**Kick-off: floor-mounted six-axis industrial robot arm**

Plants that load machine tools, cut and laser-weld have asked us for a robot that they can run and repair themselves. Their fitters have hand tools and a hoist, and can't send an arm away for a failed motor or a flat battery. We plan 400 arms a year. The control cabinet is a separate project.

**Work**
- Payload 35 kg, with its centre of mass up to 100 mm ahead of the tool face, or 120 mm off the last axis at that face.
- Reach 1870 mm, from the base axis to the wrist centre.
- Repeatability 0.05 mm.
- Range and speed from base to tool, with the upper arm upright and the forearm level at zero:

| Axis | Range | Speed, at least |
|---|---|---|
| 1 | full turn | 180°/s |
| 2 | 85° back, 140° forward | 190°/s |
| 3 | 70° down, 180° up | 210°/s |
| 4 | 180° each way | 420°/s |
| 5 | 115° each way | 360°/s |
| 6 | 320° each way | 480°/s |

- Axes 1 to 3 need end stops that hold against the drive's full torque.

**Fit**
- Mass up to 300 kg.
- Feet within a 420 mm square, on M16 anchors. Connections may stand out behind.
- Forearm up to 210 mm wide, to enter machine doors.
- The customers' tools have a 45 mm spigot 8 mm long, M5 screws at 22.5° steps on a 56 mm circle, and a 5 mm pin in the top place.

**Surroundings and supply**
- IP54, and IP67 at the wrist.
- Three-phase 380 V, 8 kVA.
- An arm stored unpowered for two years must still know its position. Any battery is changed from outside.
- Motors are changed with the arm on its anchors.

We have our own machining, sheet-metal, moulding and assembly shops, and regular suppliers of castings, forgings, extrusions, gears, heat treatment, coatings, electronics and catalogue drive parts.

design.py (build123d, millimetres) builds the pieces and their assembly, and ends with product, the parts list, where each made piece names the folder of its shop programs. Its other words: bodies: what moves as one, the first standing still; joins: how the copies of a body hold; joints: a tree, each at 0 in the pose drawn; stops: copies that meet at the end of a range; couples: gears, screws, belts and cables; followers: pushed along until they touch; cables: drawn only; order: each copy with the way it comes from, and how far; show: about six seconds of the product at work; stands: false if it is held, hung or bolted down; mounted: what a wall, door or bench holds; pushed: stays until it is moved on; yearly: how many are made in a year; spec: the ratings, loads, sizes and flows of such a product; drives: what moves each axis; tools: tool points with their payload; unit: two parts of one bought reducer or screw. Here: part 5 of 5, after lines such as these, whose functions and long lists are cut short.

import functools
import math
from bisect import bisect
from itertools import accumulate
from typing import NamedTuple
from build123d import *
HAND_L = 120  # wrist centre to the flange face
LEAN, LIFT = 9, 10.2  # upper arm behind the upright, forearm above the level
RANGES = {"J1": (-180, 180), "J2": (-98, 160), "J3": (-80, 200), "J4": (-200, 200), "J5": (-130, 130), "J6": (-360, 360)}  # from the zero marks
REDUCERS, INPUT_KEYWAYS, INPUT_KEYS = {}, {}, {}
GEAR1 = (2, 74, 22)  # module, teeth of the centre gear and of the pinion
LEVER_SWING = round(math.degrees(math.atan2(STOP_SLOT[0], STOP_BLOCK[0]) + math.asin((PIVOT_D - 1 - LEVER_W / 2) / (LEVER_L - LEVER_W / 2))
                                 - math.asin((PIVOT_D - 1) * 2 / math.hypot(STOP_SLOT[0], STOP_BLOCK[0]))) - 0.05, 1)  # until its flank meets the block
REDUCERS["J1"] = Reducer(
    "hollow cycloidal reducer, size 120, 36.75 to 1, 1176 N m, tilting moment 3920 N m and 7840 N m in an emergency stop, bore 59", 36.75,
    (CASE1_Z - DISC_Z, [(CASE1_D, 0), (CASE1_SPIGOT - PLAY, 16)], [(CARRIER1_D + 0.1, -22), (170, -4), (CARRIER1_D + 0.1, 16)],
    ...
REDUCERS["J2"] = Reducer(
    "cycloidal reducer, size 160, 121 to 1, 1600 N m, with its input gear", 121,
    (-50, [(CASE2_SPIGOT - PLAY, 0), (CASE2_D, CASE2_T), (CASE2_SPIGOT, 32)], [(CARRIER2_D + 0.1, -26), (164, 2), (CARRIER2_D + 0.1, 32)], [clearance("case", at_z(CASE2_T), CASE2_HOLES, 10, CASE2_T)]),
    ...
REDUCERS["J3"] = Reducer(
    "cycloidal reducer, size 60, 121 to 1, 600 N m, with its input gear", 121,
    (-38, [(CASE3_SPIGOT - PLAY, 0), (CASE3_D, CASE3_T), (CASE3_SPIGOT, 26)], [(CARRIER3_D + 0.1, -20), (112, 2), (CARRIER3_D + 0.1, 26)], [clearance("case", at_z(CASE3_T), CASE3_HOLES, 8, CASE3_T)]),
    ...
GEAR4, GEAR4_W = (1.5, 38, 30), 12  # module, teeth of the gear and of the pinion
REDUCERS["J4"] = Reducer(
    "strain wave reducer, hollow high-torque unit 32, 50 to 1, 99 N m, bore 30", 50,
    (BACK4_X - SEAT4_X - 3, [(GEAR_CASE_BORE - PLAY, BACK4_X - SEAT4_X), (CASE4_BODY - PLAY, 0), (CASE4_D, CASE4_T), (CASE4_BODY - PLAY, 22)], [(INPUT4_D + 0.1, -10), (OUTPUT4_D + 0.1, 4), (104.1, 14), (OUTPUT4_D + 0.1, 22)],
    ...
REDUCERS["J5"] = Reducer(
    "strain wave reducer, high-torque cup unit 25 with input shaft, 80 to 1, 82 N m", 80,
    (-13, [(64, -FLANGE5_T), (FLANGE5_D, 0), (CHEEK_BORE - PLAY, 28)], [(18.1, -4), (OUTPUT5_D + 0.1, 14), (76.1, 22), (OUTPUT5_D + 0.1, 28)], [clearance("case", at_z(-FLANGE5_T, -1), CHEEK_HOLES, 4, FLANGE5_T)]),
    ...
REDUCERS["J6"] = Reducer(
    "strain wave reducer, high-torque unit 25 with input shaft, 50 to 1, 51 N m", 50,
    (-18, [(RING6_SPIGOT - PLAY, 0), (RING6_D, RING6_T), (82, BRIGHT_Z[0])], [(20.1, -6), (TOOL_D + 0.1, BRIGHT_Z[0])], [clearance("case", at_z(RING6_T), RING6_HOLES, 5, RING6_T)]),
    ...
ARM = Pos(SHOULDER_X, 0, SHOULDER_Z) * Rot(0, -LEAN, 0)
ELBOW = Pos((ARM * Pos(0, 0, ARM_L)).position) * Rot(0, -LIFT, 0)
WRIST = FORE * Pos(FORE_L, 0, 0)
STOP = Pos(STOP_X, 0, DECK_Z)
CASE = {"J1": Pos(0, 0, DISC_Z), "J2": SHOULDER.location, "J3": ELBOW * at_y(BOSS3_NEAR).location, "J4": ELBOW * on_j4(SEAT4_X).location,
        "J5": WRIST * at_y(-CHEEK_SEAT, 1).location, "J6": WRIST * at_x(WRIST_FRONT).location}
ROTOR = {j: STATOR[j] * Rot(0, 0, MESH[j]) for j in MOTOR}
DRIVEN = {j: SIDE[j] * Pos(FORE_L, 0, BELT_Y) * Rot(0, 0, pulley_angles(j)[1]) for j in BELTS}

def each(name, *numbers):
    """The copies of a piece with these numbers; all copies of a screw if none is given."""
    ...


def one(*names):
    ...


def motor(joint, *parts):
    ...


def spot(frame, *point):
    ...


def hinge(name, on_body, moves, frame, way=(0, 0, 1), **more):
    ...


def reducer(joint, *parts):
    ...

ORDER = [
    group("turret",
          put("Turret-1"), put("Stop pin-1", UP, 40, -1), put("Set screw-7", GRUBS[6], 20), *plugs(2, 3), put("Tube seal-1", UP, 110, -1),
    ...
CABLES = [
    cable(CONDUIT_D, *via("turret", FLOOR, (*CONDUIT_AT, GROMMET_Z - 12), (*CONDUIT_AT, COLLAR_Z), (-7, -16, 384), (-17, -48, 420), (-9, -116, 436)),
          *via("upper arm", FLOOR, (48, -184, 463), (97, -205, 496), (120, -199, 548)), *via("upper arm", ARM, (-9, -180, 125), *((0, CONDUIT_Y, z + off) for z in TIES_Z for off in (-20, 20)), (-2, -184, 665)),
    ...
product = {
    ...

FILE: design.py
    "joins": [[*pair, "press"] for pair in (
        one("Cable grommet", "Turret"),  # rubber, cut 0.6 over its groove and drawn so
        one("Cable tube", "Base"), one("Tube seal", "Turret"), one("Gear bearing inner ring", "Centre gear"), one("Cable sleeve", "Gear case"), one("Tube liner", "Cable tube"),
        one("Sleeve seal", "Forearm hub"), one("Hub dowel", "Forearm hub"), one("Wrist dowel", "J5 reducer output"), one("Shaft seal", "Bevel cartridge"),
        *([f"Carrier dowel-{n}", f"J{n} reducer output-1"] for n in (1, 2, 3)), one("Neck dowel", "Forearm hub"), one("Flange dowel", "J6 reducer output"),
        one("Wrist bearing outer ring", "Bearing cap"), one("Wrist seal", "Bearing cap"), one("Wrist bearing inner ring", "Bevel cartridge"),
        ["Shaft bearing outer ring-1", "Bevel cartridge-1"], ["Shaft bearing outer ring-2", "Bevel cartridge-1"])]
             + [[clip, "Cross shaft-1", "clamp"] for clip in each("Circlip", 1, 2)] + [[tie, "Upper arm-1", "tie"] for tie in each("Cable tie", 1, 2)],
    "joints": [
        hinge("J1", "base", "turret", CASE["J1"], range=list(RANGES["J1"])),
        hinge("J2", "turret", "upper arm", ARM, (0, 1, 0), range=[end + LEAN for end in RANGES["J2"]]),
        hinge("J3", "upper arm", "elbow", ELBOW, (0, -1, 0), range=[round(end + LEAN - LIFT, 1) for end in RANGES["J3"]]),
        hinge("J4", "elbow", "forearm", CASE["J4"], range=list(RANGES["J4"])),
        hinge("J5", "forearm", "wrist", WRIST, (0, -1, 0), range=list(RANGES["J5"])),
        hinge("J6", "wrist", "flange", CASE["J6"], range=list(RANGES["J6"])),
        hinge("stop lever", "base", "stop lever", STOP, range=[-LEVER_SWING, LEVER_SWING]),
        hinge("J1 gear", "turret", "J1 gear", CASE["J1"]), hinge("J1 rotor", "turret", "J1 rotor", ROTOR["J1"], (0, 0, -1)),
        hinge("J2 rotor", "turret", "J2 rotor", ROTOR["J2"], (0, 0, -1)), hinge("J3 rotor", "elbow", "J3 rotor", ROTOR["J3"]),
        hinge("J4 gear", "elbow", "J4 gear", CASE["J4"]), hinge("J4 rotor", "elbow", "J4 rotor", ROTOR["J4"]),
        hinge("J5 input", "forearm", "J5 input", DRIVEN["J5"]), hinge("J5 rotor", "forearm", "J5 rotor", ROTOR["J5"]),
        hinge("J6 input", "wrist", "J6 input", CASE["J6"]), hinge("cross shaft", "wrist", "cross shaft", DRIVEN["J6"]), hinge("J6 rotor", "forearm", "J6 rotor", ROTOR["J6"]),
    ],
    "couples": [
        *({"follows": follower, "drive": joint, "ratio": way * REDUCERS[joint].ratio, "between": reducer(joint, "input", "output"), "unit": True}
          for joint, follower, way in (("J1", "J1 gear", -1), ("J2", "J2 rotor", 1), ("J3", "J3 rotor", -1), ("J4", "J4 gear", -1), ("J5", "J5 input", -1), ("J6", "J6 input", -1))),
        {"follows": "J1 rotor", "drive": "J1 gear", "ratio": -GEAR1[1] / GEAR1[2], "between": one("Waist pinion", "Centre gear")},
        {"follows": "J4 rotor", "drive": "J4 gear", "ratio": -GEAR4[1] / GEAR4[2], "between": one("Roll pinion", "Roll gear")},
        {"follows": "J5 rotor", "drive": "J5 input", "between": one("Motor pulley", "J5 pulley"), "belt": "J5 belt-1"},
        # The cross shaft turns in the wrist, its belt in the forearm: bending the wrist turns J6 too, unless its motor follows, as "with" says of its drive
        {"follows": "cross shaft", "drive": "J6 input", "ratio": -1, "between": each("Mitre gear", 1, 2)},
        {"follows": "J6 rotor", "drive": "cross shaft", "between": ["Motor pulley-2", "J6 pulley-1"], "belt": "J6 belt-1"},
    ],
    "followers": [{"joint": "stop lever", "between": one("Stop lever", "Stop pin"), "pushed": True}],
    # The pin swings the lever over against the block, and that stops J1 just past 180 either way; the stops are listed on the lever's joint
    "stops": [{"joint": "stop lever", "at": end, "between": one("Stop lever", "Stop block")} for end in (-LEVER_SWING, LEVER_SWING)],
    "drives": [{"joint": joint, "by": motor(joint, "stator", "rotor"), "rated": rated, "peak": peak, "speed": speed, "brake": True, **({"with": "J5"} if joint == "J6" else {})}
               for joint, rated, peak, speed in (("J1", 980, 2450, 202), ("J2", 1450, 4000, 211), ("J3", 600, 1500, 234), ("J4", 84, 250, 470), ("J5", 82, 178, 405), ("J6", 51, 127, 535))],
    "tools": [{"on": "Tool flange-1", "at": spot(WRIST, HAND_L, 0, 0), "payload_kg": 35}],
    "cables": CABLES,
    "order": ORDER,
    "stands": False,
    "mounted": ["Base-1"],
    "show": [
        {"move": {"J1": -55, "J2": 50, "J3": -15, "J5": -35}, "seconds": 1.5},
        {"move": {"J2": 66, "J3": -8, "J5": -26, "J6": 90}, "seconds": 0.7},
        {"move": {"J2": 30, "J3": 0, "J5": -70}, "seconds": 0.8},
        {"move": {"J1": 130, "J2": 35, "J3": 10, "J4": 180, "J5": 60, "J6": -270}, "seconds": 2},
        {"move": {"J1": 0, "J2": 0, "J3": 0, "J4": 0, "J5": 0, "J6": 0}, "seconds": 1.5},
    ],
    "spec": {"grams": 260000, "volts": 380, "watts": 8000, "ip": 54},  # the watts are the 8 kVA of the cabinet's supply, and the wrist alone is IP67
}
